**Background**

We are a small firm that builds welding equipment to order for tank, vessel and girder shops. Customers ask for a column and boom welding manipulator on a rail car, with a submerged arc head and its control cabinet. Work is loaded by crane, so the space over it must come free between jobs.

**Goals**

- Class 3 x 2.65 m: boom centre line up to 3 m above the floor, and 2.65 m of head travel in the boom's direction.
- Seams from 0.5 to 2.5 m above the floor and 1.7 to 3.7 m from the column axis, all round the column.
- Car travel of at least 0.9 m.
- Welding along the boom at up to 1.8 m/min.
- Fine setting of the torch by 250 mm in height and 175 mm across; lean of 40° each way for fillets.
- 200 kg at the boom end. Putting it on may lower the end by 20 mm at most, at full reach and height.
- If any one part of the lifting gear breaks, the boom may fall 100 mm at most.

**Constraints**

- Overall height 4.6 m, under the hall crane.
- Track within 2.8 x 1.6 m, on a concrete floor that takes M12 anchors.
- Total mass 2.5 t at most.
- Supply 400 V three-phase, 2.5 kW without the welding source.
- The customer's welding source gives up to 400 A. Wire is 1.6 mm, on 5 kg spools S200 to ISO 544.
- Electrics to EN 60204-1, with an emergency stop at the cabinet and one near the torch.
- Flux and grinding dust everywhere.
- 30 machines a year, each to a single customer's order. Works cost about 35,000 euros.

---

## 200 kg, nearly four metres out

To put the torch 3.7 m out, with some reserve, the boom end stands 3.77 m from the column axis. The load alone gives 1.96 kN x 3.77 m = 7.4 kN m. With boom and head I estimate 14 kN m. This moment sizes rollers, column, slewing ring and car.

The track may be only 2.8 x 1.6 m, so the gauge is 1,100 mm and the wheelbase 927 mm. With the boom along the track, the rated load lifts one end of the car by an estimated 4.8 kN.

## Five choices

| Question | Taken | Weighed against it | Why the other loses |
|---|---|---|---|
| Tipping | Rollers and claws under the rail heads, anchored track | Ballast in the middle of the car | 2 x 4.8 kN is about 980 kg; the machine would weigh 3.2 t |
| Reach | Boom that slides through a saddle | Fixed boom with a trolley for the head | It always stands 3.7 m out, and could clear the work only by swinging round at full length |
| Lift | Chain with counterweight | Chain alone | (8 + 2) kN x 77 mm = 770 N m with roller friction, above the gearbox's 610 N m |
| Guides | Grooved rollers on hexagon bars | Flat rollers | They need further rollers for the side forces |
| Slew | By hand, with a lock | Gear motor | It moves only between jobs; a drive and inverter cost money |

## Column and boom: stiffness decides

The column is a 250 mm square tube with a 12 mm wall. Its share of the sag at the boom end is about 3 mm; a 200 mm tube would about double that.

The boom is a tube of 200 x 120 x 8 mm, 4,390 mm long, with a 30 mm hexagon bar above and below. It overhangs its front roller by 3.3 m, and bends about 3 mm under 200 kg. Slewing ring, rollers and track add the rest of an estimated 11.5 mm.

Four rollers of 120 mm guide the saddle, four the boom. The column's stand 705 mm apart in height, so two of them, diagonally opposite, take about 14 / 0.705 = 20 kN each, 100 mm from the saddle. That puts 2.0 kN m on each of their studs. Eccentric bushes set the rollers against the bars. The bars' flanks are ground after welding and straightening.

## A chain that may break

The lift chain 16B-2 pulls on a hook in the saddle. If it goes slack, a spring swings the hook into a ratchet of 40 mm pitch on the column. The boom then falls an estimated 55 mm, and the hook's tail flattens a steel ring within another 14 mm. The chain breaks at 106 kN, against 8 kN of hanging weight.

## Car, slewing ring and lock

Either axle may carry all the weight when the boom lies along the track, so a chain drives the second axle from the first. Each axle is one bar of 50 mm: 13 kN x 110 mm / 12,270 mm³ = 117 MPa. With the boom over one wheel I estimate 190 MPa, hence 42CrMo4 without a weld. Both figures leave out the keyways between the bearings; their notch has yet to be worked out for fatigue, before release.

The slewing ring is bedded in steel-filled epoxy between two faced plates, which takes up the warp of welding. A fixed stop would cost part of the full circle. A swinging dog gives way by its own width and allows 180° each way.

## What each axis needs and has

| Axis | Needs | Has |
|---|---|---|
| Travel | about 0.4 kN, 2 % of 21 kN | 6 kN; wheels slip at about 3.2 kN |
| Slew lock | 200 N at the boom end: 750 N m | 770 N m if the lining's friction is 0.4, a guess; barely enough, so its grip has to be measured before release |
| Lift | (8 - 3 + 2) kN x 77 mm = 539 N m, with 5 % of 40 kN roller load | 610 N m, self-locking, braked |
| Boom | about 1.5 kN, 5 % of 30 kN roller load | 170 N m / 30 mm = 5.7 kN |
| Height slide | about 0.5 kN of head | 1.4 kN, self-locking |
| Cross slide | drag only | 1.4 kN |
| Wire feed | pull through the liner, to be tested | 7.5 N m / 23 mm = 0.33 kN |

A 130:1 gearbox and a 60 mm pinion drive the boom at 33 mm/s.

## Torch end

Two screw slides run 300 mm in height and 200 mm across from bumper to bumper. The head loads the height slide with about 130 N m, so that slide has two carriages 140 mm apart. Two clamped plates with arc slots let the torch lean 45° across the boom and 15° along it. Clamp, collar and cross bar are of laminate, so the welding current stays in the torch.

## Pieces at thirty a year

No die or mould pays at this number. Flat pieces are cut from plate and need only plain outlines, holes and square folds.

| Pieces | Material | Process |
|---|---|---|
| Deck, ribs, saddle, gussets, drive cheeks | S355 | laser or plasma, drilled, welded |
| Ring seat, column flange | S355 | cut, faced on the mill before welding |
| Column and boom tubes | S355 | sawn, drilled |
| Guide bars | 42CrMo4 | sawn, welded, ground |
| Axles, studs, bushes, pins | 42CrMo4 | turned |
| Wheels, guide rollers | C45 | turned |
| Safety hook | 42CrMo4 | milled |
| Pinion; rack | 42CrMo4; C45 | hobbed; milled |
| Slide bases, ends, carriages | aluminium 6061-T6 | milled |
| Ties, slide and drive covers, boom trays, camera bracket | S235 | laser, bent where folded |
| Counterweight slabs | S235 | flame cut |
| Floor trays | galvanised DX51D | laser, bent |
| Cabinet shell, floor, roof, door | DC01 | laser, bent, welded |
| Torch clamp, collar, cross bar | phenolic laminate | milled |

Bought: crane rails A45, slewing ring, gear motors, bearings, chains, lead screws, torch, hopper, wire feeder, camera, tail bumper and switchgear.

## Cables through a full turn

Cables run in floor trays to a post, then in a sleeve clamped once on the deck. The slack before the clamp serves the travel, the slack after it half a turn each way. Cable chains follow lift and boom. Slides, sensors and feeder share one 25-core cable. The tail bumper's lead runs inside the boom to the junction box, where it joins the stop button's.

## Building and reaching it

1. Clip, level and anchor the track and pull-test the anchors; set the car on it and slide the claws on from the rail ends.
2. Bed the slewing ring. Fit the counterweight into the column from below and rest it on a bar through the tube, then pin the chain from the open top.
3. Raise the column; hang the saddle and set its rollers.
4. Feed the boom in; fit drive, slides, head, tail bumper and cables.

The cap unscrews to reach the chain. Two hatches open to the axle bearings on one side; for the others, the pan under the car draws out along the track.

## Check against the brief

- Boom centre 3 m: met, 3,125 mm. Stroke 2.65 m: met, 2,650 mm.
- Seam height: met, 305 to 2,805 mm. Reach: met, 1,480 to 4,130 mm.
- Full circle: met. Beside the track the cabinet, 1,270 mm high, would keep the lowest seam up at about 0.8 m where the boom or its tail passes over it, at 0.9 m under the cable loop behind the head, and at 1.0 m under the slides. The head sweeps 4.53 m round the column, and the car brings it 0.47 m nearer: 5.0 m from the middle of the track. The cabinet's front stands at 6.09 m, which leaves a metre for the operator out of the boom's path; the welding source stands beside it at the end of the trays. Work over the trays rests on supports at either side of them.
- Space over the work: met by drawing the boom back and swinging it aside by hand. Drawn back alone, the head still reaches 1.87 m out, over seams that start at 1.7 m.
- Car travel: met, 1,040 mm. Boom speed: met, 1.98 m/min.
- Fine setting: met, about 294 and 194 mm between the limit sensors. Lean: the slot gives 45°; flux flow at that angle is to be tested.
- Sag under 200 kg: to be tested. I estimate 11.5 mm, and up to 3 mm more if the car rises to its hold-down rollers.
- Fall: **missed** for a broken gear or shaft. The counterweight then keeps the chain tight and the hook stays out. **Missed** too for a broken hook or hook pin, which carry the chain's pull and the catch alike. The saddle needs a second catch on its own pin, tripped by falling speed whatever the chain does; its trip speed and cushioning have to be worked out for 100 mm. The model below doesn't have this catch yet, and that holds up its release. For a broken chain about 70 mm at the saddle, to be tested; how much further the boom end springs down in the jolt must be calculated before release.
- Height: met, 4,115 mm with the beacon. Track: met, 2,470 x 1,400 mm.
- Mass: about 2,240 kg by estimate; to be weighed.
- Supply: 400 V met. The three large motors add up to 2.05 kW at the shaft; all fully loaded at once they would pass 2.5 kW with losses. By their share of full load in the table above, travel needs about 0.05 kW, lift 0.66 kW and boom 0.14 kW, 0.85 kW together. Draw to be tested with all three running.
- Source, wire and spool: met; the torch bears 600 A and the hub takes an S200.
- Stops: met, on the cabinet and 0.5 m from the torch along the boom. EN 60204-1: to be assessed.
- Dust: sealed bearings, wipers and a gasketed cabinet; to be tested.
- Cost: not costed; to be added up against the 35,000 euros before release. Hand slewing, axes without encoders and plate cut without dies serve it.

Weak spots that stay open: without an anchored track the car can tip; the crush ring is renewed after each catch; the boom's tail stands 3.40 m behind the column when drawn back. Anchors, rail clips, claws and roller studs have to be worked out before release for the 4.8 kN lift and the harder jolt of a catch, and the anchors pull-tested before the boom is fed in. A pressure-sensitive bumper on the tail, 120 mm deep, is meant to stop all drives before anyone is crushed behind it. Boom and car together come at 33 + 75 = 108 mm/s, so half a second of stopping takes 54 mm, and the bumper yields 60 mm after it has switched; the stopping time is to be tested. While the bumper is pressed the drives can't be reset to back away; whoever is caught is freed by loosening the slew lock and swinging the boom aside by hand, which is to be tested too.

design.py (build123d, millimetres) builds the pieces and their assembly, and ends with product, the parts list, where each made piece names the folder of its shop programs. Part 1 of 6:

FILE: design.py
"""Column and boom welding manipulator, 3 x 2.65 m, on a rail car, with a submerged arc head and its control cabinet."""

import math
from collections import namedtuple
from contextlib import contextmanager

from build123d import *


PRESS, AXLE_PLAY = 0.03, 0.04  # on the diameter: bearing seats, and the axles in wheels and bearing units
DOWEL_D, DOWEL_L, DOWEL_SEAT = 8, 30, 7.98  # ISO 2338, tight in one piece and sliding in the other
DOWEL_SLOT = (11, 8.04)  # the second dowel of a pair stands in a slot that points at the first
CLEAR = {3: 3.2, 4: 4.5, 5: 5.5, 6: 6.6, 8: 9, 10: 11, 12: 13.5, 16: 17.5}
PITCH = {3: 0.5, 4: 0.7, 5: 0.8, 6: 1, 8: 1.25, 10: 1.5, 12: 1.75, 16: 2, 20: 2.5}


def corners(a, b, at=(0, 0)):
    return [(at[0] + i * a / 2, at[1] + j * b / 2) for i in (-1, 1) for j in (-1, 1)]


def pair(a, at=(0, 0)):
    return [(at[0] + i * a / 2, at[1]) for i in (-1, 1)]


def turned_by(point, degrees):
    c, s = math.cos(math.radians(degrees)), math.sin(math.radians(degrees))
    return point[0] * c - point[1] * s, point[0] * s + point[1] * c


def bolt_circle(d, count):
    return [turned_by((d / 2, 0), 360 * k / count) for k in range(count)]


# Track
GAUGE, RAIL_L = 1100, 2400
TIE_L, TIE_W, TIE_T, TIE_PITCH = 1400, 130, 12, 780
TIE_Y, SOLE_Y, SOLE_IN = (-1.5 * TIE_PITCH, 1.5 * TIE_PITCH), (-TIE_PITCH / 2, TIE_PITCH / 2), 415  # a tie at each end, and short sole plates between them
JACK_SPAN, JACK_L = 1340, 50
ANCHORS = (170, 90)  # the site's floor anchors M12 stand on both sides of each rail; ties and sole plates are grouted once level
RAIL_H, HEAD_W, HEAD_H, NECK_H, WEB_W, FOOT_W = 55, 45, 20, 24, 24, 125  # crane rail A45 to DIN 536
FOOT_TOP = [(FOOT_W / 2, 8), (27, 11), (WEB_W / 2, 14.5)]
HEAD_SLOPE = math.atan2(NECK_H - HEAD_H, (HEAD_W - WEB_W) / 2)  # of its underside
RAIL_TOP, RAIL_TAPS = TIE_T + RAIL_H, (16, 42)
RAIL_CLIP_X, RAIL_CLIP_W, RAIL_CLIP_H, RAIL_BOLT_SPAN = (52, 92), 40, 19, 150
STOP_W, STOP_T, STOP_H = 50, 20, 148
BUFFER_D, BUFFER_H, BUFFER_Z = 50, 40, 132

# Floor trays and cable post
TRAY_L, TRAY_W, TRAY_H, TRAY_T = 1400, 280, 25, 2
TRAY_X, TRAY_Y, TRAYS = 1070, -210, 5  # the trays in line with the track; one more lies across their end
POST_AT, POST_W, POST_WALL, POST_H = (1005, -490), 50, 3, 262
POST_PLATE_L, POST_PLATE_W, POST_PLATE_T = 190, 100, TIE_T

# Car
CAR_W, CAR_L, CAR_T = 1260, 1236, 12
CAR_Y = 50  # the car's middle, behind the column axis
SKIRT_Z, DECK_Z = 90, 300
FRAME_H = DECK_Z - CAR_T - SKIRT_Z
FRAME_L = CAR_L - 2 * CAR_T
BAY_W = 936  # between the two wheel boxes
RIB_SPAN = 320  # between the ribs under the slewing ring
WHEELBASE, AXLE_TEETH, AXLE_CHAIN_X, AXLE_HUB = 927, 13, -247, (78, 52)  # a chain 16B-1 of 86 links drives the front axle
WHEEL_D, TREAD_W, RIM_W, RIM_H, RIM_PLAY = 200, 57.5, 12.5, 18, 1.5
WHEEL_W = TREAD_W + RIM_W
WHEEL_X = (GAUGE - HEAD_W) / 2 - RIM_PLAY - RIM_W
AXLE_D, AXLE_Z = 50, RAIL_TOP + WHEEL_D / 2
AXLE_L, LEAD_IN = 2 * (WHEEL_X + WHEEL_W - 1), (1.5, 0.45)  # the ground lead-in of axles and guide rods, long and deep
AXLE_Y = [CAR_Y - WHEELBASE / 2, CAR_Y + WHEELBASE / 2]
KEY_W, KEY_H, KEY_L, KEY_SEAT, KEY_HUB = 14, 9, 56, 5.5, 3.8  # DIN 6885 for a shaft of 50
Unit = namedtuple("Unit", "bore w bolts hole foot height ring race grub grub_z")
AXLE_UNIT = Unit(AXLE_D, 143, 111, 18, 15, 43, (9, 60), 63, 10, 51)  # flange bearing unit FY 50 TF
SPACER_D, SPACER_L = 60, WHEEL_X - BAY_W / 2 + AXLE_UNIT.ring[0]
AXLE_SLOT, UNIT_PAD = 62, 168
TAKE_UP, TAKE_UP_SHIFT = 14, -6  # the front axle's slots take up over half a link; their middle, from the new chain's setting
TAKE_UP_LUG, TAKE_UP_GAP, TAKE_UP_SCREW = (20, 15, 30), 4, 45
WEAR_W, WEAR_L, WEAR_T = 66, 700, 5  # under the chain's lower strand
WEAR_SCREWS = corners(50, 500)
TORQUE_X, CAR_GEAR_W, CAR_GEAR_BOLTS = 300, 150, 110
ARM_W, ARM_L, ARM_EYE, ARM_BUSH = 140, 230, 70, (16.2, 40, 36)  # the rubber bush's bore, diameter and length
TORQUE_PLATE_X = TORQUE_X + (CAR_T + ARM_BUSH[2]) / 2
KEY_X = [WHEEL_X + WHEEL_W / 2, TORQUE_X - CAR_GEAR_W / 2]
WASHER_T, WHEEL_WASHER_D, LARGE_WASHER_D, SMALL_WASHER_D = 6, 70, 56, 40
PAN_W, PAN_T, PAN_SCREWS = BAY_W - 4, 3, (-420, -140, 140, 420)
COVER_W, COVER_BOLTS = 160, (110, 155)
CLAW_W, CLAW_Z, CLAW_PLAY, CLAW_GAP = 90, 28, 1.5, 32
CAM_D, CAM_W, CAM_GAP, CAM_PIN, CAM_COLLAR, CAM_STUD_L, CAM_THROW = 19, 11, 0.6, 12, 11, 20, 0.5  # cam follower KRVE 19
CLAW_CHEEK_T, CLAW_CHEEK_L, CLAW_CHEEK_H, CAM_IN, CAM_FROM_WEB, CAM_PLAY = 10, 36, 24, 20, 3, 0.8  # behind each claw, square to the underside of the rail head
CAR_SWITCHES = [(430 * way, CAR_Y + 70 * way, way) for way in (1, -1)]  # x, y and the way out; their strikers sit on two of the sole plates
SWITCH_PLATE_X, SWITCH_PLATE_Z, SWITCH_PLATE_T, LEVER_SLOT = (388, 458), 135, 10, (40, 96, 25)  # the slot's width, length and height
COVER_Z = SKIRT_Z + FRAME_H / 2
HATCH_X, HATCH_W, HATCH_H, HATCH_T, HATCH_SCREWS = 378, 180, 190, 3, (150, 150)
CAR_MOTOR_AT, MOTOR_HOLE, MOTOR_NOTCH = (22, 570), 162, (115, 86)  # the travel motor stands up through the deck
CAR_EARTH_AT = (340, -520, DECK_Z - CAR_T)  # behind the front hatch
BUNDLE_D, BUNDLE_CLAMP_AT = 88, (378, -440, DECK_Z + 50)
GROMMET_HOLE, DECK_GROMMET_AT, RIB_GROMMET_AT, LEFT_GROMMET_X = 40, (372, -350), (250, 250), -350  # the car's own cables run under the deck

# Slewing ring and lock
# Seat and flange are faced as single plates, each with a loose pilot. The ring is bedded on both in a film of steel-filled epoxy, which takes up what they warp in welding.
SEAT_PLATE, SEAT_T, PILOT_PLAY = 30, 25, 0.8
SEAT_D, SEAT_BORE = 390, 280
RING_D, RING_BORE, RING_RACE, RING_H, RING_STEP = 504, 296, 400, 50, 10
INNER_PCD, OUTER_PCD, RING_BOLTS, RING_SINK = 336, 464, 12, 17
RING_Z = DECK_Z + SEAT_T
FLANGE_D, FLANGE_Z = 580, RING_Z + RING_H + RING_STEP
PILOT_H = SEAT_PLATE - SEAT_T
LOCK_ANGLE, LOCK_R, LOCK_PIVOT_Z = 236, 315, 420  # the lever's pivot, from the column axis and the floor
LOCK_LEVER_T, LOCK_PLAY, LOCK_CHEEK_T, LOCK_EAR, LOCK_PIN_D = 25, 1, 10, 20, 20
LOCK_W = LOCK_LEVER_T + 2 * (LOCK_PLAY + LOCK_CHEEK_T)
LOCK_PAD, LOCK_PAD_T, LOCK_SCREW_AT = (-53, -27), 4, 82  # from the pivot
LOCK_SOLE = FLANGE_Z + SEAT_T + LOCK_PAD_T - LOCK_PIVOT_Z
LOCK_OUTLINE = [(LOCK_PAD[0], LOCK_SOLE), (-22, LOCK_SOLE), (-16, -24), (66, -34), (98, -34), (98, -12), (66, -12), (-42, 40), (LOCK_PAD[0], 32)]
LOCK_FOOT, LOCK_FOOT_W, LOCK_FOOT_T, LOCK_SCREWS = (260, 415), 116, 12, corners(70, 84, (350, 0))
LOCK_Z = DECK_Z + LOCK_FOOT_T
TOMMY_L, TOMMY_HEAD, TOMMY_BAR = 110, (20, 35), (10, 100)
DOG_R, DOG_PIN, DOG_T, DOG_BORE, DOG_SWING = 192, 38, 20, 16.2, 31  # behind the column, opposite the lock
SHOULDER_D, SHOULDER_L, SHOULDER_THREAD = 16, 25, 18  # shoulder screw ISO 7379
SHOULDER_SINK = SHOULDER_L - DOG_T - 0.5
SLEW_BUFFER_D, SLEW_BUFFER_H = 40, 32  # takes 57 J at 9 kN; the loaded boom at 0.3 m/s brings 16 J
DOG_FACE = [turned_by((r - DOG_R, LOCK_W / 2 + SLEW_BUFFER_H), -DOG_SWING) for r in (LOCK_R - SLEW_BUFFER_D / 2, LOCK_R + SLEW_BUFFER_D / 2)]  # lies flat on the buffer when the dog has swung
DOG_HALF = [(-16, -8), (28, -37), (40, -32), (52, -21), (72, -15), *DOG_FACE]
DOG_SCREWS = [turned_by((-r, 0), LOCK_ANGLE) for r in (DOG_R, DOG_R + DOG_PIN)]
FLANGE_BOLTS = [turned_by(p, LOCK_ANGLE + 180 / RING_BOLTS) for p in bolt_circle(OUTER_PCD, RING_BOLTS)]  # the dog lies between two of them

# Column
COLUMN_W, COLUMN_WALL, COLUMN_R, HEIGHT = 250, 12, 24, 4000
FACE = COLUMN_W / 2
COLUMN_Z = FLANGE_Z + SEAT_T
CAP_W, CAP_T, BEACON_AT, VENT_AT = 290, 30, (30, -80), (0, -108)
COLUMN_TOP = HEIGHT - CAP_T
GUSSET_W, GUSSET_H, GUSSET_T, GUSSET_AT = 55, 170, 12, 88
GUSSET_BY_DOG = 58  # one rear gusset stands further in, clear of the slew dog
LUG_Y, LUG_Z, LUG_OUT, LUG_R, LUG_HOLE, LUG_T, LUG_ROOT = -45, 3930, 68, 48, 50, 20, (-105, 25)
WAY_AF, COLUMN_WAY_Y, COLUMN_WAY_Z = 30, 85, (430, 3600)
WAY_SKIM, WAY_FLANKS = 0.5, (30, 150)  # ground off the two running flanks on the finished weldment
CHAIN_X = -58  # the plane of the lift chain
CHAIN_PITCH, CHAIN_ROLLER, CHAIN_ROWS, TOOTH_W, SPROCKET_TEETH, IDLER_TEETH = 25.4, 16, 31.88, 16, 19, 15  # ISO 606 16B-2
CHAIN_PLATE, CHAIN_W, CHAIN_PIN, ANCHOR_SLOT, ANCHOR_W, ANCHOR_PIN_Z = 21, 64, 8.28, 26, 72, 88  # an inner link of 16B is 25.45 wide
SPROCKET_R, IDLER_R, AXLE_SPROCKET_R = (CHAIN_PITCH / 2 / math.sin(math.pi / teeth) for teeth in (SPROCKET_TEETH, IDLER_TEETH, AXLE_TEETH))
DRIVE_Y, DRIVE_Z, IDLER_Y, IDLER_Z, IDLER_W, PIN_D = 233, 3810, 38, 3750, 50, 25
WEIGHT_CHAIN_Y = IDLER_Y - IDLER_R
CHAIN_RISE = math.atan2(DRIVE_Z - IDLER_Z, DRIVE_Y - IDLER_Y) + math.asin((SPROCKET_R - IDLER_R) / math.hypot(DRIVE_Z - IDLER_Z, DRIVE_Y - IDLER_Y))  # from the idler to the drive
SHAFT_SLOT, LIFT_KEY_W, LIFT_KEY_TO = 56, 12, 23.3  # DIN 6885 for a shaft of 40
WINDOW_D, WINDOW_SPAN = 48, 35  # the chain passes the rear wall through two holes that overlap
WINDOW_Z = IDLER_Z + IDLER_R / math.cos(CHAIN_RISE) + (FACE - COLUMN_WALL / 2 - IDLER_Y) * math.tan(CHAIN_RISE)
CAP_SCREWS = corners(COLUMN_W - COLUMN_WALL, 160)  # the cap comes off to reach the idler and the counterweight's end of the chain
PROP_D, PROP_Z = 25, 2610  # a bar through the column carries the counterweight in transport and while the chain is off
CLIP_Y, CLIP_Z, CLIP_SCREW = -85, (2800, 3100, 3400), 17  # for the lift motor's cable
COLUMN_EARTH_AT = (FACE, -30, 1085)
CHEEK_GAP, CHEEK_T, CHEEK_OUT, CHEEK_Z = 76, 12, 328, 3635
HOOD_W, HOOD_T, HOOD_SCREWS = CHEEK_GAP + 2 * CHEEK_T - 1, 2, (-120, 80)
LIFT_GEAR_BOLTS = [(y, z) for y in (-75, 75) for z in (-155, 120)]
LIFT_SHAFT_D, LIFT_BALL_RACE, LIFT_BALL_W, LIFT_HOUSING_W, LIFT_HOUSING_BOLTS = 40, 52, 18, 110, 84  # ball bearing 6208 in a flat, square housing
LADDER_H, LADDER_T, LADDER_WEB, LADDER_Z = 35, 20, 8, 1040  # two ratchet strips side by side
CATCH_PITCH, CATCH_LAND, CATCH_ROOT, CATCHES = 40, 6, 14, 58
SLAB_W, SLAB_T, SLABS, YOKE_T, GUIDE_W, GUIDE_T, TIE_ROD_SPAN, WEIGHT_Z = 216, 100, 8, 60, 225, 10, 130, 1815
WEIGHT_H = SLABS * SLAB_T + YOKE_T + 2 * GUIDE_T
WEIGHT_ANCHOR_Z = WEIGHT_Z + WEIGHT_H + 30
WEIGHT_BUFFER_D, WEIGHT_BUFFER_H = 200, 100  # on the deck, inside the slewing ring

# Saddle; heights count from the boom's centre line
BOOM_Y, BOOM_Z = 310, 1775
SADDLE_Y, SADDLE_T, SADDLE_HALF = 185, 25, 540
SADDLE_BACK = SADDLE_Y + SADDLE_T
SADDLE_EARTH_AT = (505, SADDLE_Y, BOOM_Z)
WING, SADDLE_TOP, SADDLE_LOW = 260, 400, -445
SADDLE_OUTLINE = [(-SADDLE_HALF, -WING), (-490, -WING), (-340, SADDLE_LOW), (290, SADDLE_LOW), (290, -340), (370, -WING), (SADDLE_HALF, -WING), (SADDLE_HALF, WING),
                  (400, WING), (290, SADDLE_TOP), (-360, SADDLE_TOP), (-490, 320), (-490, WING), (-SADDLE_HALF, WING)]
ROLLER_D, ROLLER_W, ROLLER_RIM, GROOVE_DEPTH, FLANK_DEPTH = 120, 56, 17, 16, 7  # the rim runs 17 clear of the tube
ROLLER_OUT = ROLLER_RIM + ROLLER_D / 2
ROLLER_REACH = BOOM_Y - SADDLE_BACK
CONE_BORE, CUP_D, TAPER_W, TAPER_SINK = 30, 55, 17, 2  # taper roller bearing 32006
JOURNAL_D, CUP_SEAT = CONE_BORE + PRESS, CUP_D - PRESS
STUD_D, STUD_FLANGE, STUD_SHOULDER, STUD_RELIEF, SPIGOT_D, SPIGOT_L = 60, (100, 20), 38, (76, 0.5), 30, 12
STUD_THREAD, STUD_WASHER = 45, (21, 37, 3)  # the washer is hardened, 300 HV
SHANK_D, SHANK_PLAY, THROW, BUSH_HEAD, BUSH_BORE, BUSH_PINS = 40, 0.04, 1.5, (70, 12), 20.5, 56
CONE_SPACER, CONE_GAP = (40, 4.5), ROLLER_W - 2 * (TAPER_SINK + TAPER_W)  # tube and wall
JOURNAL = (ROLLER_REACH - ROLLER_W / 2 + TAPER_SINK, ROLLER_REACH + ROLLER_W / 2 - TAPER_SINK)
BOOM_W, BOOM_H, BOOM_WALL, BOOM_R = 120, 200, 8, 16
COLUMN_ROLLERS = [(s * (FACE + ROLLER_OUT), z) for z in (-375, 330) for s in (-1, 1)]
BOOM_ROLLERS = corners(940, BOOM_H + 2 * ROLLER_OUT)
GUARD_W, GUARD_H, GUARD_L, GUARD_T, GUARD_GAP = 140, 125, 150, 4, 35
WIPER_W, WIPER_T, WIPER_EDGES, WIPER_SCREWS, WIPER_SCREW_H, WIPER_PLAY = 50, 5, (18, 62), 30, 50, 0.3
FELT_T = 5
HOOK_Y, HOOK_Z, HOOK_T, HOOK_SWING = 250, 2062, 40, 13
HOOK_ARM, HOOK_BELLY, HOOK_HEEL, HOOK_TAIL, HOOK_SPRING_AT = 25, 45, 80, 148, 128  # the tail's top and underside, and three places along it, from the pin
HOOK_NOSE = [turned_by(p, HOOK_SWING) for p in ((-85, -65), (-105, -80), (-105, -85), (-75, -85))]  # swung in, its sole lies level and 15 deep on a tooth
HOOK_OUTLINE = [*HOOK_NOSE, (30, -HOOK_BELLY), (HOOK_HEEL, -HOOK_BELLY), (HOOK_TAIL, (HOOK_TAIL - HOOK_HEEL) * math.tan(math.radians(HOOK_SWING)) - HOOK_BELLY),
                (HOOK_TAIL, HOOK_ARM), (36, HOOK_ARM), (14, 32), (-14, 32), (-34, 20)]
# With its load the boom weighs 8 kN and falls 55 at most. The tail then flattens a steel ring at 35 to 46 kN, which stops the fall within 14 at under 7 g.
CRUSH_D, CRUSH_WALL, CRUSH_Y, ANVIL_L, ANVIL_T = 60, 8, 110, 50, 20
CRUSH_Z = turned_by((HOOK_HEEL, -HOOK_BELLY), -HOOK_SWING)[1] - CRUSH_D / 2
HOOK_PIN_D, HOOK_PIN_PLAY, ANCHOR_L = 35, 0.25, 95
HOOK_LUG_T, HOOK_PLAY, HOOK_STOP_W = 20, 1, 45
HOOK_LUG_OUTLINE = [(SADDLE_BACK - HOOK_Y, -125), (80, -147), (140, -147), (160, -127), (160, 55), (SADDLE_BACK - HOOK_Y, 55)]
SPRING_D, SPRING_WIRE, SPRING_POCKET, SPRING_SEATS = 28, 3, 30, (5, 35)  # pocket depths in hook and stop
SPRING_COILS, SPRING_FREE = 8, 84  # 290 N as fitted: the hook trips under 600 N of chain pull
MODULE, PINION_TEETH, PINION_X, PINION_W, PINION_HUB_D, PINION_HUB_L, PINION_BORE, BACKLASH = 3, 20, 320, 30, 50, 26, 25, 0.3
PINION_KEY_W, PINION_KEY_TO = 8, 15.8  # DIN 6885 for a shaft of 25
BOOM_GEAR_PILOT, BOOM_GEAR_BOLTS = 72, [(x, z) for x in (-95, 126) for z in (-55, 55)]
BOOM_GEAR_DOWELS = [(x, 0) for x, _ in BOOM_GEAR_BOLTS[::2]]  # the eccentrics of the boom rollers set the mesh
DRIVE_COVER_X, DRIVE_COVER_Y, DRIVE_COVER_Z, DRIVE_COVER_T, DRIVE_ROOF_X = (195, 466), (10, 140), (-295, 381), 2, 290  # open behind and below, for the motor's air
DRIVE_VENT_AT, DRIVE_VENT = (355, 215), (90, 14)
COVER_POST_D, COVER_POSTS = 16, [(215, 205), (215, -215), (440, -238)]
COVER_POST_L = SADDLE_Y - DRIVE_COVER_Y[0] - DRIVE_COVER_T
SWITCH_SCREWS = corners(60, 30, (-42, 0))  # EN 50041
SWITCH_PIVOT, SWITCH_REACH, SWITCH_ROLLER, SWITCH_STROKE = (14, 0, 15), 50, 20, 10  # a striker comes out from under the saddle and swings the lever over 30 degrees
LIFT_SWITCHES, BOOM_SWITCHES = [(80, SADDLE_TOP, 1), (25, SADDLE_LOW, -1)], [(-SADDLE_HALF, -44, -1), (SADDLE_HALF, 76, 1)]  # x, z and the way out; the boom's strikers pass under the pinion and over the rack

TRAVEL, LIFT, REACH, OVERRUN = (-570, 470), (-850, 1350), (-1350, 1300), 5
BLOCK_W, BLOCK_H, BLOCK_L, BLOCK_SCREWS = 30, 50, 50, (13, 37)
STRIKER_W, STRIKER_H, STRIKER_TOP, STRIKER_RAMP, STRIKER_SCREWS = 16, 30, (-5, 50), 55, (27, 42)
LIFT_BLOCK_H, LIFT_BLOCK_L, LIFT_BLOCK_SCREWS, BOOM_STOP_Z = 90, 55, (14, 41), -68  # all four blocks meet the edge of the saddle plate
LIFT_STOPS = [(BOOM_Z + SADDLE_LOW + LIFT[0] - OVERRUN, -1), (BOOM_Z + SADDLE_TOP + LIFT[1] + OVERRUN, 1)]
LIFT_STRIKERS = [(x, BOOM_Z + z + way * SWITCH_REACH + end, -way) for (x, z, way), end in zip(LIFT_SWITCHES, LIFT)]
BOOM_STOPS = [(way * (SADDLE_HALF + OVERRUN) - end, way) for end, way in zip(REACH, (1, -1))]
BOOM_STRIKERS = [(x + way * SWITCH_REACH - end, z, -way) for (x, z, way), end in zip(BOOM_SWITCHES, REACH)]
CAR_STRIKERS = [(x, y + way * SWITCH_REACH + end, -way) for (x, y, way), end in zip(CAR_SWITCHES, TRAVEL)]

# Boom
BOOM_TIP, BOOM_TAIL, TAIL_T = -2420, 1970, 6
TAIL_BUMPER_L, TAIL_BUMPER_PLATE, TAIL_SCREWS = 120, 4, corners(60, 140)  # yields 60 after it has switched; boom and car close in at up to 108 mm/s
BUMPER_LEAD = (-2140, -30)  # where the bumper's lead leaves the boom, beside the junction box
TIP_W, TIP_H, TIP_T, TIP_BOLTS = 150, 300, 12, (110, 256)
RACK_W, RACK_TEETH, RACK_SCREWS, RACK_SCREW_H = 30, 315, 12, 16
RACK_PITCH = math.pi * MODULE
RACK_L = RACK_TEETH * RACK_PITCH
RACK_X = PINION_X - 149 * RACK_PITCH
RACK_HOLES = [(k + 0.5) * RACK_L / RACK_SCREWS for k in range(RACK_SCREWS)]
RACK_DOWELS = [RACK_L / 2]  # one dowel takes the thrust; the rack is set parallel to the ways in its screw holes
PINION_R = MODULE * PINION_TEETH / 2
BOOM_NEAR, BOOM_FAR = BOOM_Y - BOOM_W / 2, BOOM_Y + BOOM_W / 2

# Cable chains, their trays and the bridge over the saddle
LINK_PITCH, LINK_H, LINK_W, LINK_SIDE, PIVOT_D, PIVOT_HEAD = 75, 70, 120, 12, 20, 32
BEND_HINGES, BRACKET_L, BRACKET_BOSS, BRACKET_SCREWS = 6, 90, 3, (52, 76)
BEND_STEP = 180 / BEND_HINGES
LOOP_W = LINK_PITCH / math.tan(math.radians(BEND_STEP / 2))
RISER_X, RISER_LINKS = 168, 17
LIFT_CHAIN_AT, LIFT_CHAIN_RUNS = (250, -70, 2490), (13, 7)
BOOM_CHAIN_AT, BOOM_CHAIN_RUNS = (400, 445, 1732), (10, 10)
BRACKET_FACE = LINK_W / 2 + BRACKET_BOSS
HOLDER_T, HOLDER_EDGES, HOLDER_ROOT = 6, (38, 90), 140  # their deep roots take the weight of the loop and the pull of the sleeve
BOOM_TRAY_L, BOOM_TRAY_T, BOOM_TRAY_Z, BOOM_TRAY_WALLS, BOOM_TRAY_X = 1680, 3, 1691, (105, 60), (290, -1400)
BOOM_TRAY_SCREWS, BOOM_TRAY_SCREW_H = (120, 600, 1080, 1560), 92
BRIDGE_X, BRIDGE_W, BRIDGE_H, BRIDGE_T, BRIDGE_R, BRIDGE_SCREWS = 530, 120, 60, 5, 8, (498, 524)
BRIDGE_Y = (LIFT_CHAIN_AT[1] + BRACKET_FACE + HOLDER_T, BOOM_CHAIN_AT[1] - BRACKET_FACE - HOLDER_T)

# Slides; x runs along the stroke, z from the underside of the base
SLIDE_W, BASE_T, END_T, END_H, END_SCREWS = 150, 20, 25, 52, 132
HEIGHT_SLIDE_L, HEIGHT_SLIDE_Z, CROSS_SLIDE_L, CROSS_SLIDE_Y = 640, 1820, 400, 290
SCREW_H, ROD_SPAN, ROD_D, ROD_SEAT, ROD_PLAY, END_DOWELS, END_SLOT_DEPTH = 48, 96, 20, 10, 0.04, 54, 12
BUSH_D, BUSH_L, BUSH_SPACER, BUMPER_L = 32, 42, (30, 2), 25  # ball bush LM20UU, and the tube between two of them
LEAD_D, LEAD, NUT_D, NUT_FLANGE_T, NUT_SCREWS = 16, 4, 26, 10, 38  # Tr16 x 4
BALL_BORE, BALL_D, BALL_W, BALL_RELIEF = 12, 32, 10, 26  # angular contact bearing 7201 B
BALL_SEAT = BALL_D - 0.025  # N7
CARRIAGE_L, CARRIAGE_W, CARRIAGE_Z, CARRIAGE_BOLTS = 100, 140, (22, 82), 46
HEIGHT_CARRIAGES, CROSS_CARRIAGES = (0, 140), (0,)  # the head hangs on the height slide with 130 N m, which takes the ball bushes of two
SLIDE_MOTOR_D, SLIDE_MOTOR_L, SLIDE_MOTOR_FOOT, SLIDE_MOTOR_FLANGE, SLIDE_MOTOR_SCREWS = 64, 245, 6, (100, 50), (86, 32)
GEAR_CASE_T, CROSS_MOTOR_OUT, CROSS_MOTOR_L = 30, 125, 200  # the cross slide's motor lies folded back over it
SLIDE_FOOT_H = 30
TABLE_W, TABLE_LEGS, TABLE_T, TABLE_Z, TOE_W, TOE_H = 170, (24, 45), 4, (-175, 395), 30, 25
SIDE_H, SIDE_T, SIDE_SCREW_IN = 78, 2, 40
SENSOR_HOLE, SENSOR_L, SENSOR_EARLY, THIN_NUT = 8.5, 30, 3, 4  # the limit sensors M8 x 1 see the carriage 3 before it meets the bumpers
HEAD_AT = (BOOM_TIP - TIP_T - 2 * CARRIAGE_Z[1] - TABLE_T, 280, 1665)  # the middle of the cross slide's table

# Welding head; x and z count from the cross slide's table
HEAD_T, SWIVEL_D, SWIVEL_T, SWIVEL_SLOT_R, SWIVEL_SWING = 12, 140, 20, 52, 45  # the head swivels about the boom's direction
EAR_X, EAR_H, EAR_OUT, TILT_SLOT_R, TILT_SWING = -280, 110, 20, 70, 15  # and tilts along it
HEAD_PIVOT_D, HEAD_PIVOT_THREAD, HEAD_PIVOT_PLAY = 12, 16, 0.15  # shoulder screw ISO 7379
LEVER_STUD, LEVER_L, LEVER_WASHER, STUD_SLOT = 25, 63, (10.5, 20, 2), 10.5
HEAD_PLATE_X, HEAD_PLATE_Z = (-450, -135), (-70, 105)
HEAD_FACE = HEAD_AT[1] - EAR_OUT - 2 * HEAD_T
TORCH_X, TORCH_OUT, TORCH_D, NOZZLE_D, TORCH_TIP, TORCH_TOP = -180, 40, 25, 22, -445, 195
BARREL_D, BARREL_Z, TORCH_LUG_Z, NOZZLE_CLAMP_Z = 32, (-115, 145), 168, -217
CLAMP_W, CLAMP_H, CLAMP_Z, CLAMP_SLIT, CLAMP_SCREWS = 80, 40, 40, 1, 56
COLLAR_X, COLLAR_W, COLLAR_H, COLLAR_Z, COLLAR_SLIT, COLLAR_SCREW = (-27, 25), 34, 20, -308, 3, -18.5
POINTER_X, POINTER_D, POINTER_OUT, POINTER_Z, POINTER_LEAN, POINTER_STUD = 68, 30, 16, (24, 74), 15, 11
BAR_L, BAR_W, BAR_T, BAR_Z, BEAM_SLOT = 326, 44, 15, -365, (40, 100)  # the pointer shines through the slot
FLUX_TUBE_X, FLUX_TUBE_D, FLUX_BORE, FLUX_TUBE_Z = -145, 14, 12, (-455, -203)  # x counts from the torch
HOPPER_X, HOPPER_W, HOPPER_WALL, HOPPER_Z, HOPPER_TOP, SIGHT_Z, FILLER_AT = -272, 80, 1.5, (-75, 440), 460, 390, (14, 14)
VALVE_X, VALVE_W, VALVE_Z, GATE_W, GATE_T, GATE_Z, GATE_STROKE = -18, 32, -125, 22, 4, -158, 16  # x counts from the hopper
CRADLE_W, CRADLE_WALL = 90, 4
STAY_W, STAY_T, STAY_Z, STAY_SCREWS, STAY_KNOBS, KNOB_STUD = 30, 6, 90, 56, (220, 285), 12
CAMERA_X, CAMERA_W, CAMERA_L, CAMERA_Z, CAMERA_HOOD, CAMERA_STROKE = -456, 80, 95, (-110, 165), 270, 50
CAMERA_KNOB_Z, CAMERA_KNOB_D, CAMERA_STUD, CAMERA_GUIDES = 15, 90, 20, [(45, 118), (45, -8)]
CAMERA_BRACKET_T, CAMERA_BRACKET_LEGS, CAMERA_BRACKET_Z = 4, (60, 100), (-145, 165)
CAMERA_BRACKET_SCREWS = corners(26, 130, (33, 18))
BRACE_X, BRACE_H, BRACE_Z = (-410, -150), 20, -58
BRACE_SCREWS = (CAMERA_X + 70, *[HOPPER_X + x for x, _ in pair(STAY_SCREWS)])

# Wire feeder and wire case on the boom; z counts from the boom's centre line
FEEDER_X, FEEDER_W, FEEDER_Z, FEEDER_SCREWS = -2325, 80, 175, (30, 130)
FEEDER_D, WIRE_Y, WIRE_Z = 140, 149, 75  # the wire passes behind the height slide
FEED_MOTOR_SCREWS = [(x, y, 160) for x, y in corners(62, 62, (0, 45))]
FEED_ROLL_D, FEED_ROLL_W, FEED_SHAFT_D, WIRE_D = 46, 16, 12, 1.6
FEEDER_PLATE_X, FEEDER_PLATE_W, FEEDER_PLATE_H, FEEDER_PLATE_T, FEEDER_PLATE_BOLTS, JUNCTION_SCREWS, JUNCTION_H = -2280, 220, 160, 8, (190, 120), 164, 55
CASE_X, CASE_Y, CASE_Z, CASE_W, CASE_D, CASE_H, CASE_T, CASE_R = -1870, 450, 160, 240, 114, 218, 2, 16
SHELF_L, SHELF_W, SHELF_H, SHELF_T, SHELF_SCREWS = 260, 150, 130, 4, pair(200, (0, 52))
SPOOL_Z, OUTLET_Z, DRYER_Z = 107, 22, 55
SPOOL_D, SPOOL_W, SPOOL_BORE, SPOOL_PIN, SPOOL_PIN_R, COIL_D = 200, 55, 50.5, 10, 44.5, 184  # spool S200 to ISO 544
HUB_D, HUB_Z, SPINDLE_D, HUB_NUT_H = 50, (-32.5, 42), 20, 12
HANDLE_D, HANDLE_SPAN, HANDLE_H, HANDLE_R = 14, 180, 56, 24

# Control cabinet; x counts from its middle, y from its front
CABINET_AT, CABINET_W, CABINET_D, CABINET_H, SHEET, CABINET_R, CABINET_LIP = (325, 6086), 510, 320, 1270, 2, 10, 50  # a metre beyond the sweep of the head, which ends at 5000
PLINTH_H, PLINTH_W, PLINTH_WALL = 70, 30, 4
PLINTH_FOOT_W, PLINTH_FOOT_T, PLINTH_FOOT_SPAN, CLINCH_HOLE = 50, 12, 360, 5.4
PLINTH_SCREWS = corners(380, CABINET_D - PLINTH_W, (0, CABINET_D / 2))
SHELL_Z = (PLINTH_H + SHEET, CABINET_H - SHEET)
DOOR_W, DOOR_Z, DOOR_T, DOOR_LAP = 452, (80, 831), 3, 26
DOOR_GAP, GASKET_W, GASKET_T, GASKET_IN = 3.5, 12, 5, 6
DOOR_FACE = DOOR_GAP + DOOR_T
TRIM_X, TRIM_W, TRIM_T, TRIM_SEAM = 188, 72, 5, (718, 722)
TRIM_Z, TRIM_CAP_Z = (DOOR_Z[0], TRIM_SEAM[0]), (TRIM_SEAM[1], DOOR_Z[1])
HINGE_D, HINGE_L, HINGE_OUT, HINGE_PIN, HINGE_Z = 12, 40, 7, (7, 20), (190, 650)
HINGE_AT = (DOOR_W / 2 + HINGE_OUT, -HINGE_OUT)
LATCH_AT = (-178, 500)
LATCH_L, LATCH_SQUARE, LATCH_CAM_T, LATCH_RAMP = 18, 8, 4, 2.5
GRIP_W, GRIP_H, GRIP_T, GRIP_Z, GRIP_SCREWS = 300, 40, 12, 810, 260
BEZEL_Z, BEZEL_WIDTHS, BEZEL_T = (835, 1262), (280, 360), 10
BEZEL_SCREWS = pair(250, (0, 855)) + pair(310, (0, 1242))
FASCIA_W, FASCIA_Z = 220, (872, 1232)
PANEL_W, PANEL_H, PANEL_Z, PANEL_SCREWS, PANEL_HOLE, E_STOP_Z, E_STOP_HOLE = 180, 120, (950, 1154), 140, 30, 1052, 22.5
RESET_X = 45
MAIN_SWITCH_AT = (-CABINET_W / 2, 200, 900)  # in the left wall
BACK_W, BACK_T, BACK_EARTH = 480, 3, (180, 130)
GEAR_PLATE_W, GEAR_PLATE_Z, GEAR_PLATE_T, GEAR_PLATE_Y, GEAR_EARTH = 400, (160, 820), 3, 290, (-178, 236)
GEAR_BAR_H, GEAR_BAR_T, GEAR_BAR_SCREWS = 30, 6, 360
GEAR_BAR_Z = (GEAR_PLATE_Z[0] + GEAR_BAR_H / 2, GEAR_PLATE_Z[1] - GEAR_BAR_H / 2)
BACK_SCREWS = [p for z in (120, 670, 1220) for p in pair(436, (0, z))]
ENTRY_Z, ENTRY_PORTS, ENTRY_PITCH, ENTRY_SCREWS, ENTRY_WINDOW = 130, 8, 30, 280, (250, 30)
INVERTER, BREAKER, CONTACTOR, SAFETY_RELAY, TRANSFORMER = (72, 145, 130), (54, 90, 75), (45, 80, 90), (45, 100, 110), (120, 110, 100)
SUPPLY, TERMINALS, FEED_DRIVE, SLIDE_CONTROL = (82, 125, 125), (300, 50, 45), (50, 90, 60), (45, 90, 60)
GEAR_AT = {INVERTER: [(-110, 690), (0, 690), (110, 690)], BREAKER: [(-166, 365)], CONTACTOR: [(-106, 365)], SAFETY_RELAY: [(-51, 365)], TRANSFORMER: [(41, 365)],
           SUPPLY: [(152, 365)], TERMINALS: [(0, 236)], FEED_DRIVE: [(165, 520)], SLIDE_CONTROL: [(45, 520), (105, 520)]}
GLAND_X, GLAND_HOLE = -178, 25.5  # for a cable gland M25
EAR, EAR_T = 8, 4  # a unit's screw stands 8 beyond its case
BOARD_W, BOARD_H, BOARD_T, BOARD_AT, BOARD_SCREWS, STANDOFF = 200, 100, 1.6, (-90, 520), [(x, y) for x in (-94, 0, 94) for y in (-44, 44)], 10
FUSE_PEG, TERMINAL_Y, CHANNELS = (81, -18.75), BOARD_H / 2 - 7, sorted(side * (11 + 18 * k) for side in (-1, 1) for k in range(4))
STANDOFF_STUD = 6

# Turned profiles, (radius, z)
WHEEL_PROFILE = [(AXLE_D / 2, 1), (AXLE_D / 2 + 1, 0), (WHEEL_D / 2 + RIM_H - 2, 0), (WHEEL_D / 2 + RIM_H, 2), (WHEEL_D / 2 + RIM_H, RIM_W - 3), (WHEEL_D / 2 + RIM_H - 3, RIM_W),
                 (WHEEL_D / 2, RIM_W), (WHEEL_D / 2, WHEEL_W - 2), (WHEEL_D / 2 - 2, WHEEL_W), (AXLE_D / 2 + 1, WHEEL_W), (AXLE_D / 2, WHEEL_W - 1)]
IDLER_AXLE_L, HOOK_PIN_L, LOCK_PIN_L, PIN_PLAY = COLUMN_W - 0.5, HOOK_T + 2 * (HOOK_PLAY + HOOK_LUG_T) - 0.5, LOCK_W - 0.5, 0.12
IDLER_SPACERS = [FACE - COLUMN_WALL + s * CHAIN_X - IDLER_W / 2 - 0.5 for s in (1, -1)]
IDLER_TUBE_D, IDLER_TUBE_WALL = 32, 3


def way_half_width(height):
    """Half the width over a way's ground flanks at a height above the tube."""
    return (WAY_AF * 1.5 - 2 * WAY_SKIM - height) * math.tan(math.radians(30))


# Folded sections: the corners of the sheet's outer face, counter-clockwise
def channel(w, h, other=None):
    return [(-w / 2, h), (-w / 2, 0), (w / 2, 0), (w / 2, other or h)]


TRAY_FOLD, GUARD_FOLD, BRIDGE_FOLD, CASE_FOLD = channel(TRAY_W, TRAY_H), channel(GUARD_W, GUARD_H), channel(BRIDGE_W, BRIDGE_H), channel(CASE_W, CASE_H)
BOOM_TRAY_W = BOOM_CHAIN_AT[1] + BRACKET_FACE + BOOM_TRAY_T - BOOM_FAR
BOOM_TRAY_FOLD = channel(BOOM_TRAY_W, *BOOM_TRAY_WALLS)
HOOD_FOLD = [(CHEEK_OUT + HOOD_T - DRIVE_Y, CHEEK_Z - DRIVE_Z), *[(y - DRIVE_Y, COLUMN_TOP + 2 * HOOD_T - DRIVE_Z) for y in (CHEEK_OUT + HOOD_T, CAP_W / 2 + 2)]]
SHELF_FOLD = [(SHELF_W, 0), (0, 0), (0, -SHELF_H)]
TABLE_FOLD, CAMERA_FOLD = channel(TABLE_W, *TABLE_LEGS), channel(CRADLE_W, *CAMERA_BRACKET_LEGS)
DRIVE_COVER_FOLD = [*[(x, DRIVE_COVER_Y[0]) for x in DRIVE_COVER_X], (DRIVE_COVER_X[1], DRIVE_COVER_Y[1])]
SHELL_FOLD = [(CABINET_LIP - CABINET_W / 2, CABINET_D), *channel(CABINET_W, CABINET_D), (CABINET_W / 2 - CABINET_LIP, CABINET_D)]

# Features
X, Y, Z, CUT = Vector(1, 0, 0), Vector(0, 1, 0), Vector(0, 0, 1), Mode.SUBTRACT
ON_BASE = (Align.CENTER, Align.CENTER, Align.MIN)


def span(size):
    """A size is a width about zero, or a pair (from, to)."""
    return sorted(size) if isinstance(size, tuple) else (-size / 2, size / 2)


def rectangle(x, y, r=0, mode=Mode.ADD):
    (x0, x1), (y0, y1) = span(x), span(y)
    with Locations(((x0 + x1) / 2, (y0 + y1) / 2)):
        RectangleRounded(x1 - x0, y1 - y0, r, mode=mode) if r else Rectangle(x1 - x0, y1 - y0, mode=mode)


def outline(points, mode=Mode.ADD):
    clockwise = sum((b[0] - a[0]) * (b[1] + a[1]) for a, b in zip(points, points[1:] + points[:1])) > 0
    Polygon(*(points[::-1] if clockwise else points), align=None, mode=mode)


def holes(points, d, mode=CUT):
    with Locations(*points):
        Circle(d / 2, mode=mode)


def block(x, y, z, r=0, along=Axis.Z, mode=Mode.ADD):
    low, high = zip(span(x), span(y), span(z))
    box = Solid.make_box(*(b - a for a, b in zip(low, high)), Plane(low))
    add(box.fillet(r, box.edges().filter_by(along)) if r else box, mode=mode)


def boss(at, way, d, length, mode=Mode.ADD):
    with Locations(Plane(at, z_dir=way)):
        Cylinder(d / 2, length, align=ON_BASE, mode=mode)


def cone(at, way, d0, d1, length, mode=Mode.ADD):
    with Locations(Plane(at, z_dir=way)):
        Cone(d0 / 2, d1 / 2, length, align=ON_BASE, mode=mode)


def hexagon(z, af, height, mode=Mode.ADD):
    with BuildSketch(Plane.XY.offset(z)) as flats:
        RegularPolygon(af / 2, 6, major_radius=False)
    extrude(flats.sketch, height, mode=mode)


def drill(points, way, d, depth):
    with Locations(*[Plane(at, z_dir=way) for at in points]):
        Cylinder(d / 2, depth, align=ON_BASE, mode=CUT)


def tap_drill(m):
    return math.ceil((m - PITCH[m]) * 10 - 0.01) / 10


def tap_blind(points, way, m, depth):
    """A blind thread; the core hole goes three pitches further and ends in the drill's point."""
    core, deep = tap_drill(m), depth + 3 * PITCH[m]
    drill(points, way, m, depth)
    drill(points, way, core, deep)
    for at in points:
        cone(Vector(at) + way * deep, way, core, 0, 0.3 * core, CUT)


def turn(profile):
    with BuildSketch(Plane.XZ) as half:
        outline(profile)
    revolve(half.sketch, Axis.Z)


def ground_bar(d, length):
    """The profile, (radius, along), of a bar with a lead-in at both ends."""
    half = [(d / 2 - LEAD_IN[1], length / 2), (d / 2, length / 2 - LEAD_IN[0])]
    return [(r, -z) for r, z in half] + half[::-1]


def turn_along_x(profile):
    with BuildSketch() as half:
        outline([(profile[0][1], 0), *[(x, r) for r, x in profile], (profile[-1][1], 0)])
    revolve(half.sketch, Axis.X)


def fold(points, t, r, length, start=0):
    """Sheet of thickness t, bent square at each inner point with inside radius r, drawn along z."""
    path = [Vector(p) for p in points]
    normals = [Z.cross((b - a).normalized()) for a, b in zip(path, path[1:])]
    inner = [p + n * t for p, n in zip(path, [normals[0], *(a + b for a, b in zip(normals, normals[1:])), normals[-1]])]
    with BuildSketch(Plane.XY.offset(start)) as section:
        with BuildLine():
            FilletPolyline(*path, radius=r + t)
            FilletPolyline(*inner, radius=r)
            Line(path[0], inner[0])
            Line(path[-1], inner[-1])
        make_face()
    extrude(section.sketch, length, dir=Z)


def box_section(w, h, wall, r):
    rectangle(w, h, r)
    rectangle(w - 2 * wall, h - 2 * wall, r - wall, CUT)


# Track, floor trays and cable post
def rail_seat(side):
    """The holes round one rail, for anchors, clips and the levelling screw."""
    rail = (side * GAUGE / 2, 0)
    holes(corners(*ANCHORS, rail), CLEAR[12])
    holes(pair(RAIL_BOLT_SPAN, rail), 10)
    holes([(side * JACK_SPAN / 2, 0)], 12)


def make_tie():
    with BuildPart() as part:
        with BuildSketch():
            rectangle(TIE_L, TIE_W, 5)
            for side in (-1, 1):
                rail_seat(side)
        extrude(amount=TIE_T)
    return part.part


def make_sole_plate():
    x, y, way = CAR_STRIKERS[0]
    with BuildPart() as part:
        with BuildSketch():
            rectangle((SOLE_IN, TIE_L / 2), TIE_W, 5)
            rail_seat(1)
            holes([(x, y + way * s - SOLE_Y[0]) for s in STRIKER_SCREWS], 6)
        extrude(amount=TIE_T)
    return part.part


def make_rail():
    half = [(FOOT_W / 2, 0), *FOOT_TOP, (WEB_W / 2, RAIL_H - NECK_H), (HEAD_W / 2, RAIL_H - HEAD_H), (HEAD_W / 2, RAIL_H)]
    with BuildPart() as part:
        with BuildSketch(Plane.XZ) as section:
            outline(half + [(-x, z) for x, z in half[::-1]])
            fillet([v for v in section.vertices() if v.Y == RAIL_H - HEAD_H], 3)
            fillet([v for v in section.vertices() if v.Y == RAIL_H or abs(v.X) == WEB_W / 2], 4)
        extrude(amount=RAIL_L / 2, both=True)
        for end in (-1, 1):
            tap_blind([(0, end * RAIL_L / 2, z) for z in RAIL_TAPS], Y * -end, 10, 20)
    return part.part


def make_rail_clip():
    """x counts from the middle of the rail; it bears on its heel and on the rail's foot."""
    (nose, heel), (edge, low), (knee, high) = RAIL_CLIP_X, *FOOT_TOP[:2]
    on_foot = [(x, low + (high - low) * (edge - x) / (edge - knee)) for x in (nose, edge + 0.5)]
    with BuildPart() as part:
        with BuildSketch(Plane.XZ):
            outline([*on_foot, (edge + 0.5, 1), (heel - 8, 1), (heel - 8, 0), (heel, 0), (heel, RAIL_CLIP_H - 6), (heel - 6, RAIL_CLIP_H), (edge, RAIL_CLIP_H), (nose, RAIL_CLIP_H - 5)])
        extrude(amount=RAIL_CLIP_W / 2, both=True)
        drill([(RAIL_BOLT_SPAN / 2, 0)], Z, CLEAR[10], RAIL_CLIP_H)
    return part.part


def make_track_stop():
    with BuildPart() as part:
        block(STOP_W, (0, STOP_T), (0, STOP_H))
        drill([(0, 0, z) for z in RAIL_TAPS], Y, CLEAR[10], STOP_T)
        drill([(0, 0, BUFFER_Z - TIE_T)], Y, 10, STOP_T)
    return part.part


def make_floor_tray():
    with BuildPart() as part:
        fold(TRAY_FOLD, TRAY_T, TRAY_T, TRAY_L)
        drill([(0, 0, TRAY_L / 2 + z) for z in span(TRAY_L - 200)], Y, CLEAR[6], TRAY_T)  # for floor screws
    return part.part

def make_post():
    with BuildPart() as part:
        with BuildSketch():
            box_section(POST_W, POST_W, POST_WALL, 2 * POST_WALL)
        extrude(amount=POST_H)
    return part.part


def make_post_plate():
    with BuildPart() as part:
        with BuildSketch():
            rectangle(POST_PLATE_L, POST_PLATE_W, 8)
            holes([*pair(POST_PLATE_L - 40), (0, 0)], CLEAR[12])  # anchors below, straps above, and the tube's vent
        extrude(amount=POST_PLATE_T)
    return part.part


# Car
def make_deck():
    with BuildPart() as part:
        with BuildSketch():
            rectangle(CAR_W, (CAR_Y - CAR_L / 2, CAR_Y + CAR_L / 2))
            holes([(0, 0)], 12)  # for the counterweight's buffer
            holes([BUNDLE_CLAMP_AT[:2]], 10)
            holes([CAR_EARTH_AT[:2]], 6)
            holes([DECK_GROMMET_AT], GROMMET_HOLE)
            holes([CAR_MOTOR_AT], MOTOR_HOLE)
            with Locations(CAR_MOTOR_AT):
                rectangle((0, MOTOR_NOTCH[0]), MOTOR_NOTCH[1], 5, CUT)
            holes([turned_by(p, LOCK_ANGLE) for p in LOCK_SCREWS], 10)
        extrude(amount=CAR_T)
    return part.part


def make_car_end_plate():
    with BuildPart() as part:
        with BuildSketch():
            rectangle(CAR_W, FRAME_H)
            holes([p for rail in pair(GAUGE) for p in corners(*COVER_BOLTS, rail)], 10)
            holes(corners(*HATCH_SCREWS, (HATCH_X, 0)), 6)
            rectangle((HATCH_X - 58, HATCH_X + 58), 130, 10, CUT)  # to grease the bearing
        extrude(amount=CAR_T)
        tap_blind([(x, -FRAME_H / 2, CAR_T / 2) for x in PAN_SCREWS], Y, 6, 12)
    return part.part


def make_chain_guard():
    """Closes the car from below; it is undone at its two ends, let down and drawn out along the track."""
    with BuildPart() as part:
        with BuildSketch():
            rectangle(PAN_W, CAR_L, 5)
            holes([(x, y) for x in PAN_SCREWS for y in span(CAR_L - CAR_T)], CLEAR[6])
            holes([(AXLE_CHAIN_X + x, y) for x, y in WEAR_SCREWS], 4)
            with Locations((TORQUE_X - CAR_GEAR_W / 2, WHEELBASE / 2)):
                rectangle(CAR_GEAR_W + 8, (-74, 124), 4, CUT)  # round the gearbox
            for x, y, way in CAR_SWITCHES:
                with Locations((x, y - CAR_Y)):
                    rectangle(LEVER_SLOT[0], (0, way * LEVER_SLOT[1]), 4, CUT)
        extrude(amount=PAN_T)
    return part.part


def make_wear_strip():
    with BuildPart() as part:
        with BuildSketch():
            rectangle(WEAR_W, WEAR_L, 5)
            holes(WEAR_SCREWS, CLEAR[5])  # wide, since it grows more than the steel when warm
        extrude(amount=WEAR_T)
    return part.part


def make_car_side_plate():
    with BuildPart() as part:
        with BuildSketch():
            rectangle(FRAME_L, FRAME_H)
        extrude(amount=CAR_T)
    return part.part


def axle_slot(y):
    """A slot, open below, that a wheelset is lifted into."""
    holes([(y, AXLE_Z - COVER_Z)], AXLE_SLOT)
    rectangle((y - AXLE_SLOT / 2, y + AXLE_SLOT / 2), (-FRAME_H, AXLE_Z - COVER_Z), mode=CUT)


def make_bearing_plate():
    front, rear = ((y, AXLE_Z - COVER_Z) for y in (TAKE_UP_SHIFT - WHEELBASE / 2, WHEELBASE / 2))
    with BuildPart() as part:
        with BuildSketch():
            rectangle(FRAME_L, FRAME_H)
            for at in (front, rear):
                with Locations(at):
                    RectangleRounded(UNIT_PAD, UNIT_PAD, 8)
                axle_slot(at[0])
            holes(corners(AXLE_UNIT.bolts, AXLE_UNIT.bolts, rear), CLEAR[16])
            with Locations(front):
                SlotCenterToCenter(TAKE_UP, AXLE_SLOT + 2, mode=CUT)
            with Locations(*corners(AXLE_UNIT.bolts, AXLE_UNIT.bolts, front)):
                SlotCenterToCenter(TAKE_UP, CLEAR[16], mode=CUT)
        extrude(amount=CAR_T)
    return part.part


def make_take_up_lug():
    """Its screw pushes the front bearing unit along its slots, and so tightens the axle chain."""
    with BuildPart() as part:
        block(TAKE_UP_LUG[0], (0, TAKE_UP_LUG[1]), TAKE_UP_LUG[2])
        drill([(0, 0, 0)], Y, 8, TAKE_UP_LUG[1])
    return part.part


def make_cross_rib():
    with BuildPart() as part:
        with BuildSketch():
            rectangle(BAY_W, FRAME_H)
            with Locations((AXLE_CHAIN_X, AXLE_Z - COVER_Z)):  # for the axle chain and its sag
                rectangle(48, (10, 72), 8, CUT)
                rectangle(WEAR_W + 6, (-AXLE_Z, -34), 8, CUT)
            with Locations(*[(x, -FRAME_H / 2) for x, _, _ in CAR_SWITCHES]):
                RectangleRounded(LEVER_SLOT[0], 2 * LEVER_SLOT[2], 2, mode=CUT)
            holes([(x, RIB_GROMMET_AT[1] - COVER_Z) for x in (RIB_GROMMET_AT[0], LEFT_GROMMET_X)], GROMMET_HOLE)
        extrude(amount=CAR_T)
    return part.part


def make_ring_rib():
    with BuildPart() as part:
        with BuildSketch():
            rectangle(RIB_SPAN, FRAME_H)
        extrude(amount=CAR_T)
    return part.part


def make_torque_plate():
    with BuildPart() as part:
        with BuildSketch():
            rectangle((RIB_SPAN / 2 + CAR_T, CAR_Y + FRAME_L / 2), FRAME_H)
            axle_slot(AXLE_Y[1])
            holes([(AXLE_Y[1] - ARM_L, AXLE_Z - COVER_Z)], 16)
        extrude(amount=CAR_T)
    return part.part


def make_torque_arm():
    """The gearbox rides on the axle and follows its bow; this arm only keeps it from turning, through a rubber bush."""
    with BuildPart() as part:
        with BuildSketch():
            outline([(ARM_W / 2, -ARM_W / 2), (ARM_W / 2, ARM_W / 2), (-ARM_W / 2, ARM_W / 2), (-ARM_L, ARM_EYE / 2), (-ARM_L, -ARM_EYE / 2), (-ARM_W / 2, -ARM_W / 2)])
            with Locations((-ARM_L, 0)):
                RectangleRounded(ARM_EYE, ARM_EYE, 25)
            holes([(0, 0)], AXLE_SLOT)
            holes([(-ARM_L, 0)], ARM_BUSH[1] - PRESS)
            holes(corners(CAR_GEAR_BOLTS, CAR_GEAR_BOLTS), CLEAR[10])
        extrude(amount=CAR_T)
    return part.part


def make_switch_plate():
    with BuildPart() as part:
        with BuildSketch():
            rectangle(SWITCH_PLATE_X, RIB_SPAN)
            holes([(way * x + t, way * y + s) for x, y, way in CAR_SWITCHES for s, t in SWITCH_SCREWS], 5)
        extrude(amount=SWITCH_PLATE_T)
    return part.part


def make_claw_cover():
    """Closes a wheel box and carries two hold-down rollers; its claw reaches under the rail head in case they fail."""
    side = HEAD_W / 2 + 3
    hook = [(x, RAIL_TOP - NECK_H - CLAW_PLAY + (x - WEB_W / 2) * math.tan(HEAD_SLOPE) - COVER_Z) for x in (CLAW_GAP / 2, side)]
    half = [(CLAW_GAP / 2, -COVER_Z), *hook, (side, RAIL_TOP + 3 - COVER_Z)]
    with BuildPart() as part:
        with BuildSketch():
            rectangle(COVER_W, (SKIRT_Z - COVER_Z, DECK_Z - COVER_Z), 5)
            rectangle(CLAW_W, (CLAW_Z - COVER_Z, 0), 8)
            outline(half + [(-x, z) for x, z in half[::-1]], CUT)
            holes(corners(*COVER_BOLTS), CLEAR[10])
        extrude(amount=CAR_T)
    return part.part


def make_claw_cheek():
    """Its roller is set to clear the rolled rail head, whose thickness varies, even with a wheel flange against the rail, and turns only when the car lifts. The rated load at full reach lifts one end of the car with 4.8 kN, which four rollers share."""
    with BuildPart() as part:
        with BuildSketch():
            rectangle((0, CLAW_CHEEK_L), CLAW_CHEEK_H)
            holes([(CAM_IN + CAM_THROW, 0)], CAM_COLLAR)
        extrude(amount=CLAW_CHEEK_T)
    return part.part


def make_hatch():
    with BuildPart() as part:
        with BuildSketch():
            rectangle(HATCH_W, HATCH_H, 5)
            holes(corners(*HATCH_SCREWS), CLEAR[6])
        extrude(amount=HATCH_T)
    return part.part


def make_wheel():
    with BuildPart() as part:
        turn(WHEEL_PROFILE)
        block((0, AXLE_D / 2 + KEY_HUB), KEY_W, (0, WHEEL_W), mode=CUT)
    return part.part


def make_axle():
    """One bar without a weld: 13 kN on each wheel bend it with 117 MPa."""
    with BuildPart() as part:
        turn_along_x(ground_bar(AXLE_D - AXLE_PLAY, AXLE_L))
        with BuildSketch(Plane.XY.offset(AXLE_D / 2)):
            with Locations(*[p for x in KEY_X for p in pair(2 * x)]):
                SlotOverall(KEY_L, KEY_W)
        extrude(amount=-KEY_SEAT, mode=CUT)
        for end in (-1, 1):
            tap_blind([X * end * AXLE_L / 2], X * -end, 12, 24)
    return part.part


def make_wheel_spacer():
    with BuildPart() as part:
        boss((0, 0, 0), Z, SPACER_D, SPACER_L)
        drill([(0, 0, 0)], Z, AXLE_D + 0.2, SPACER_L)
        chamfer(part.edges().filter_by(GeomType.CIRCLE), 0.5)
    return part.part


def make_end_washer(d):
    with BuildPart() as part:
        with BuildSketch():
            Circle(d / 2)
            holes([(0, 0)], CLEAR[12])
        extrude(amount=WASHER_T)
    return part.part


def make_ring_seat():
    with BuildPart() as part:
        boss((0, 0, 0), Z, SEAT_D, SEAT_T)
        boss((0, 0, 0), Z, RING_BORE - PILOT_PLAY, SEAT_PLATE)
        chamfer(part.edges().sort_by(Axis.Z)[-1], 1)
        drill([(0, 0, 0)], Z, SEAT_BORE, SEAT_PLATE)
        drill(bolt_circle(INNER_PCD, RING_BOLTS), Z, 16, SEAT_T)
    return part.part


def make_lock_foot():
    with BuildPart() as part:
        with BuildSketch():
            rectangle(LOCK_FOOT, LOCK_FOOT_W, 10)
            holes(LOCK_SCREWS, CLEAR[10])
        extrude(amount=LOCK_FOOT_T)
    return part.part


def make_lock_cheek():
    """About the pivot; its toe reaches under the column flange."""
    foot, toe = LOCK_Z - LOCK_PIVOT_Z, LOCK_FOOT[0] + 8 - LOCK_R
    with BuildPart() as part:
        with BuildSketch():
            outline([(toe, foot), (LOCK_EAR, foot), (LOCK_EAR, 0), (-LOCK_EAR, 0), (-LOCK_EAR, -38), (toe, -55)])
            Circle(LOCK_EAR)
            holes([(0, 0)], LOCK_PIN_D)
        extrude(amount=LOCK_CHEEK_T)
    return part.part


def make_lock_lever():
    """The tommy screw stands on the foot and lifts its tail with 3.5 kN; the lining under its nose then presses on the flange with 7 kN, which holds 770 N m."""
    with BuildPart() as part:
        with BuildSketch() as side:
            outline(LOCK_OUTLINE)
            fillet([side.vertices().sort_by_distance((*LOCK_OUTLINE[k], 0))[0] for k in (1, 6, 7)], 6)
            holes([(0, 0)], LOCK_PIN_D)
        extrude(amount=LOCK_LEVER_T)
        drill([(LOCK_SCREW_AT, 0, LOCK_LEVER_T / 2)], -Y, 12, TOMMY_L)
    return part.part


def make_lock_pad():
    with BuildPart() as part:
        block(LOCK_PAD, (LOCK_SOLE - LOCK_PAD_T, LOCK_SOLE), (0, LOCK_LEVER_T))
    return part.part


def make_tommy_screw():
    """z = 0 is its thrust point."""
    (d, high), (bar, length) = TOMMY_HEAD, TOMMY_BAR
    with BuildPart() as part:
        turn([(0, 0), (4, 0), (4, 8), (6, 10), (6, TOMMY_L), (d / 2, TOMMY_L), (d / 2, TOMMY_L + high - 2), (d / 2 - 2, TOMMY_L + high), (0, TOMMY_L + high)])
        boss((-length / 2, 0, TOMMY_L + high - bar), X, bar, length)
    return part.part
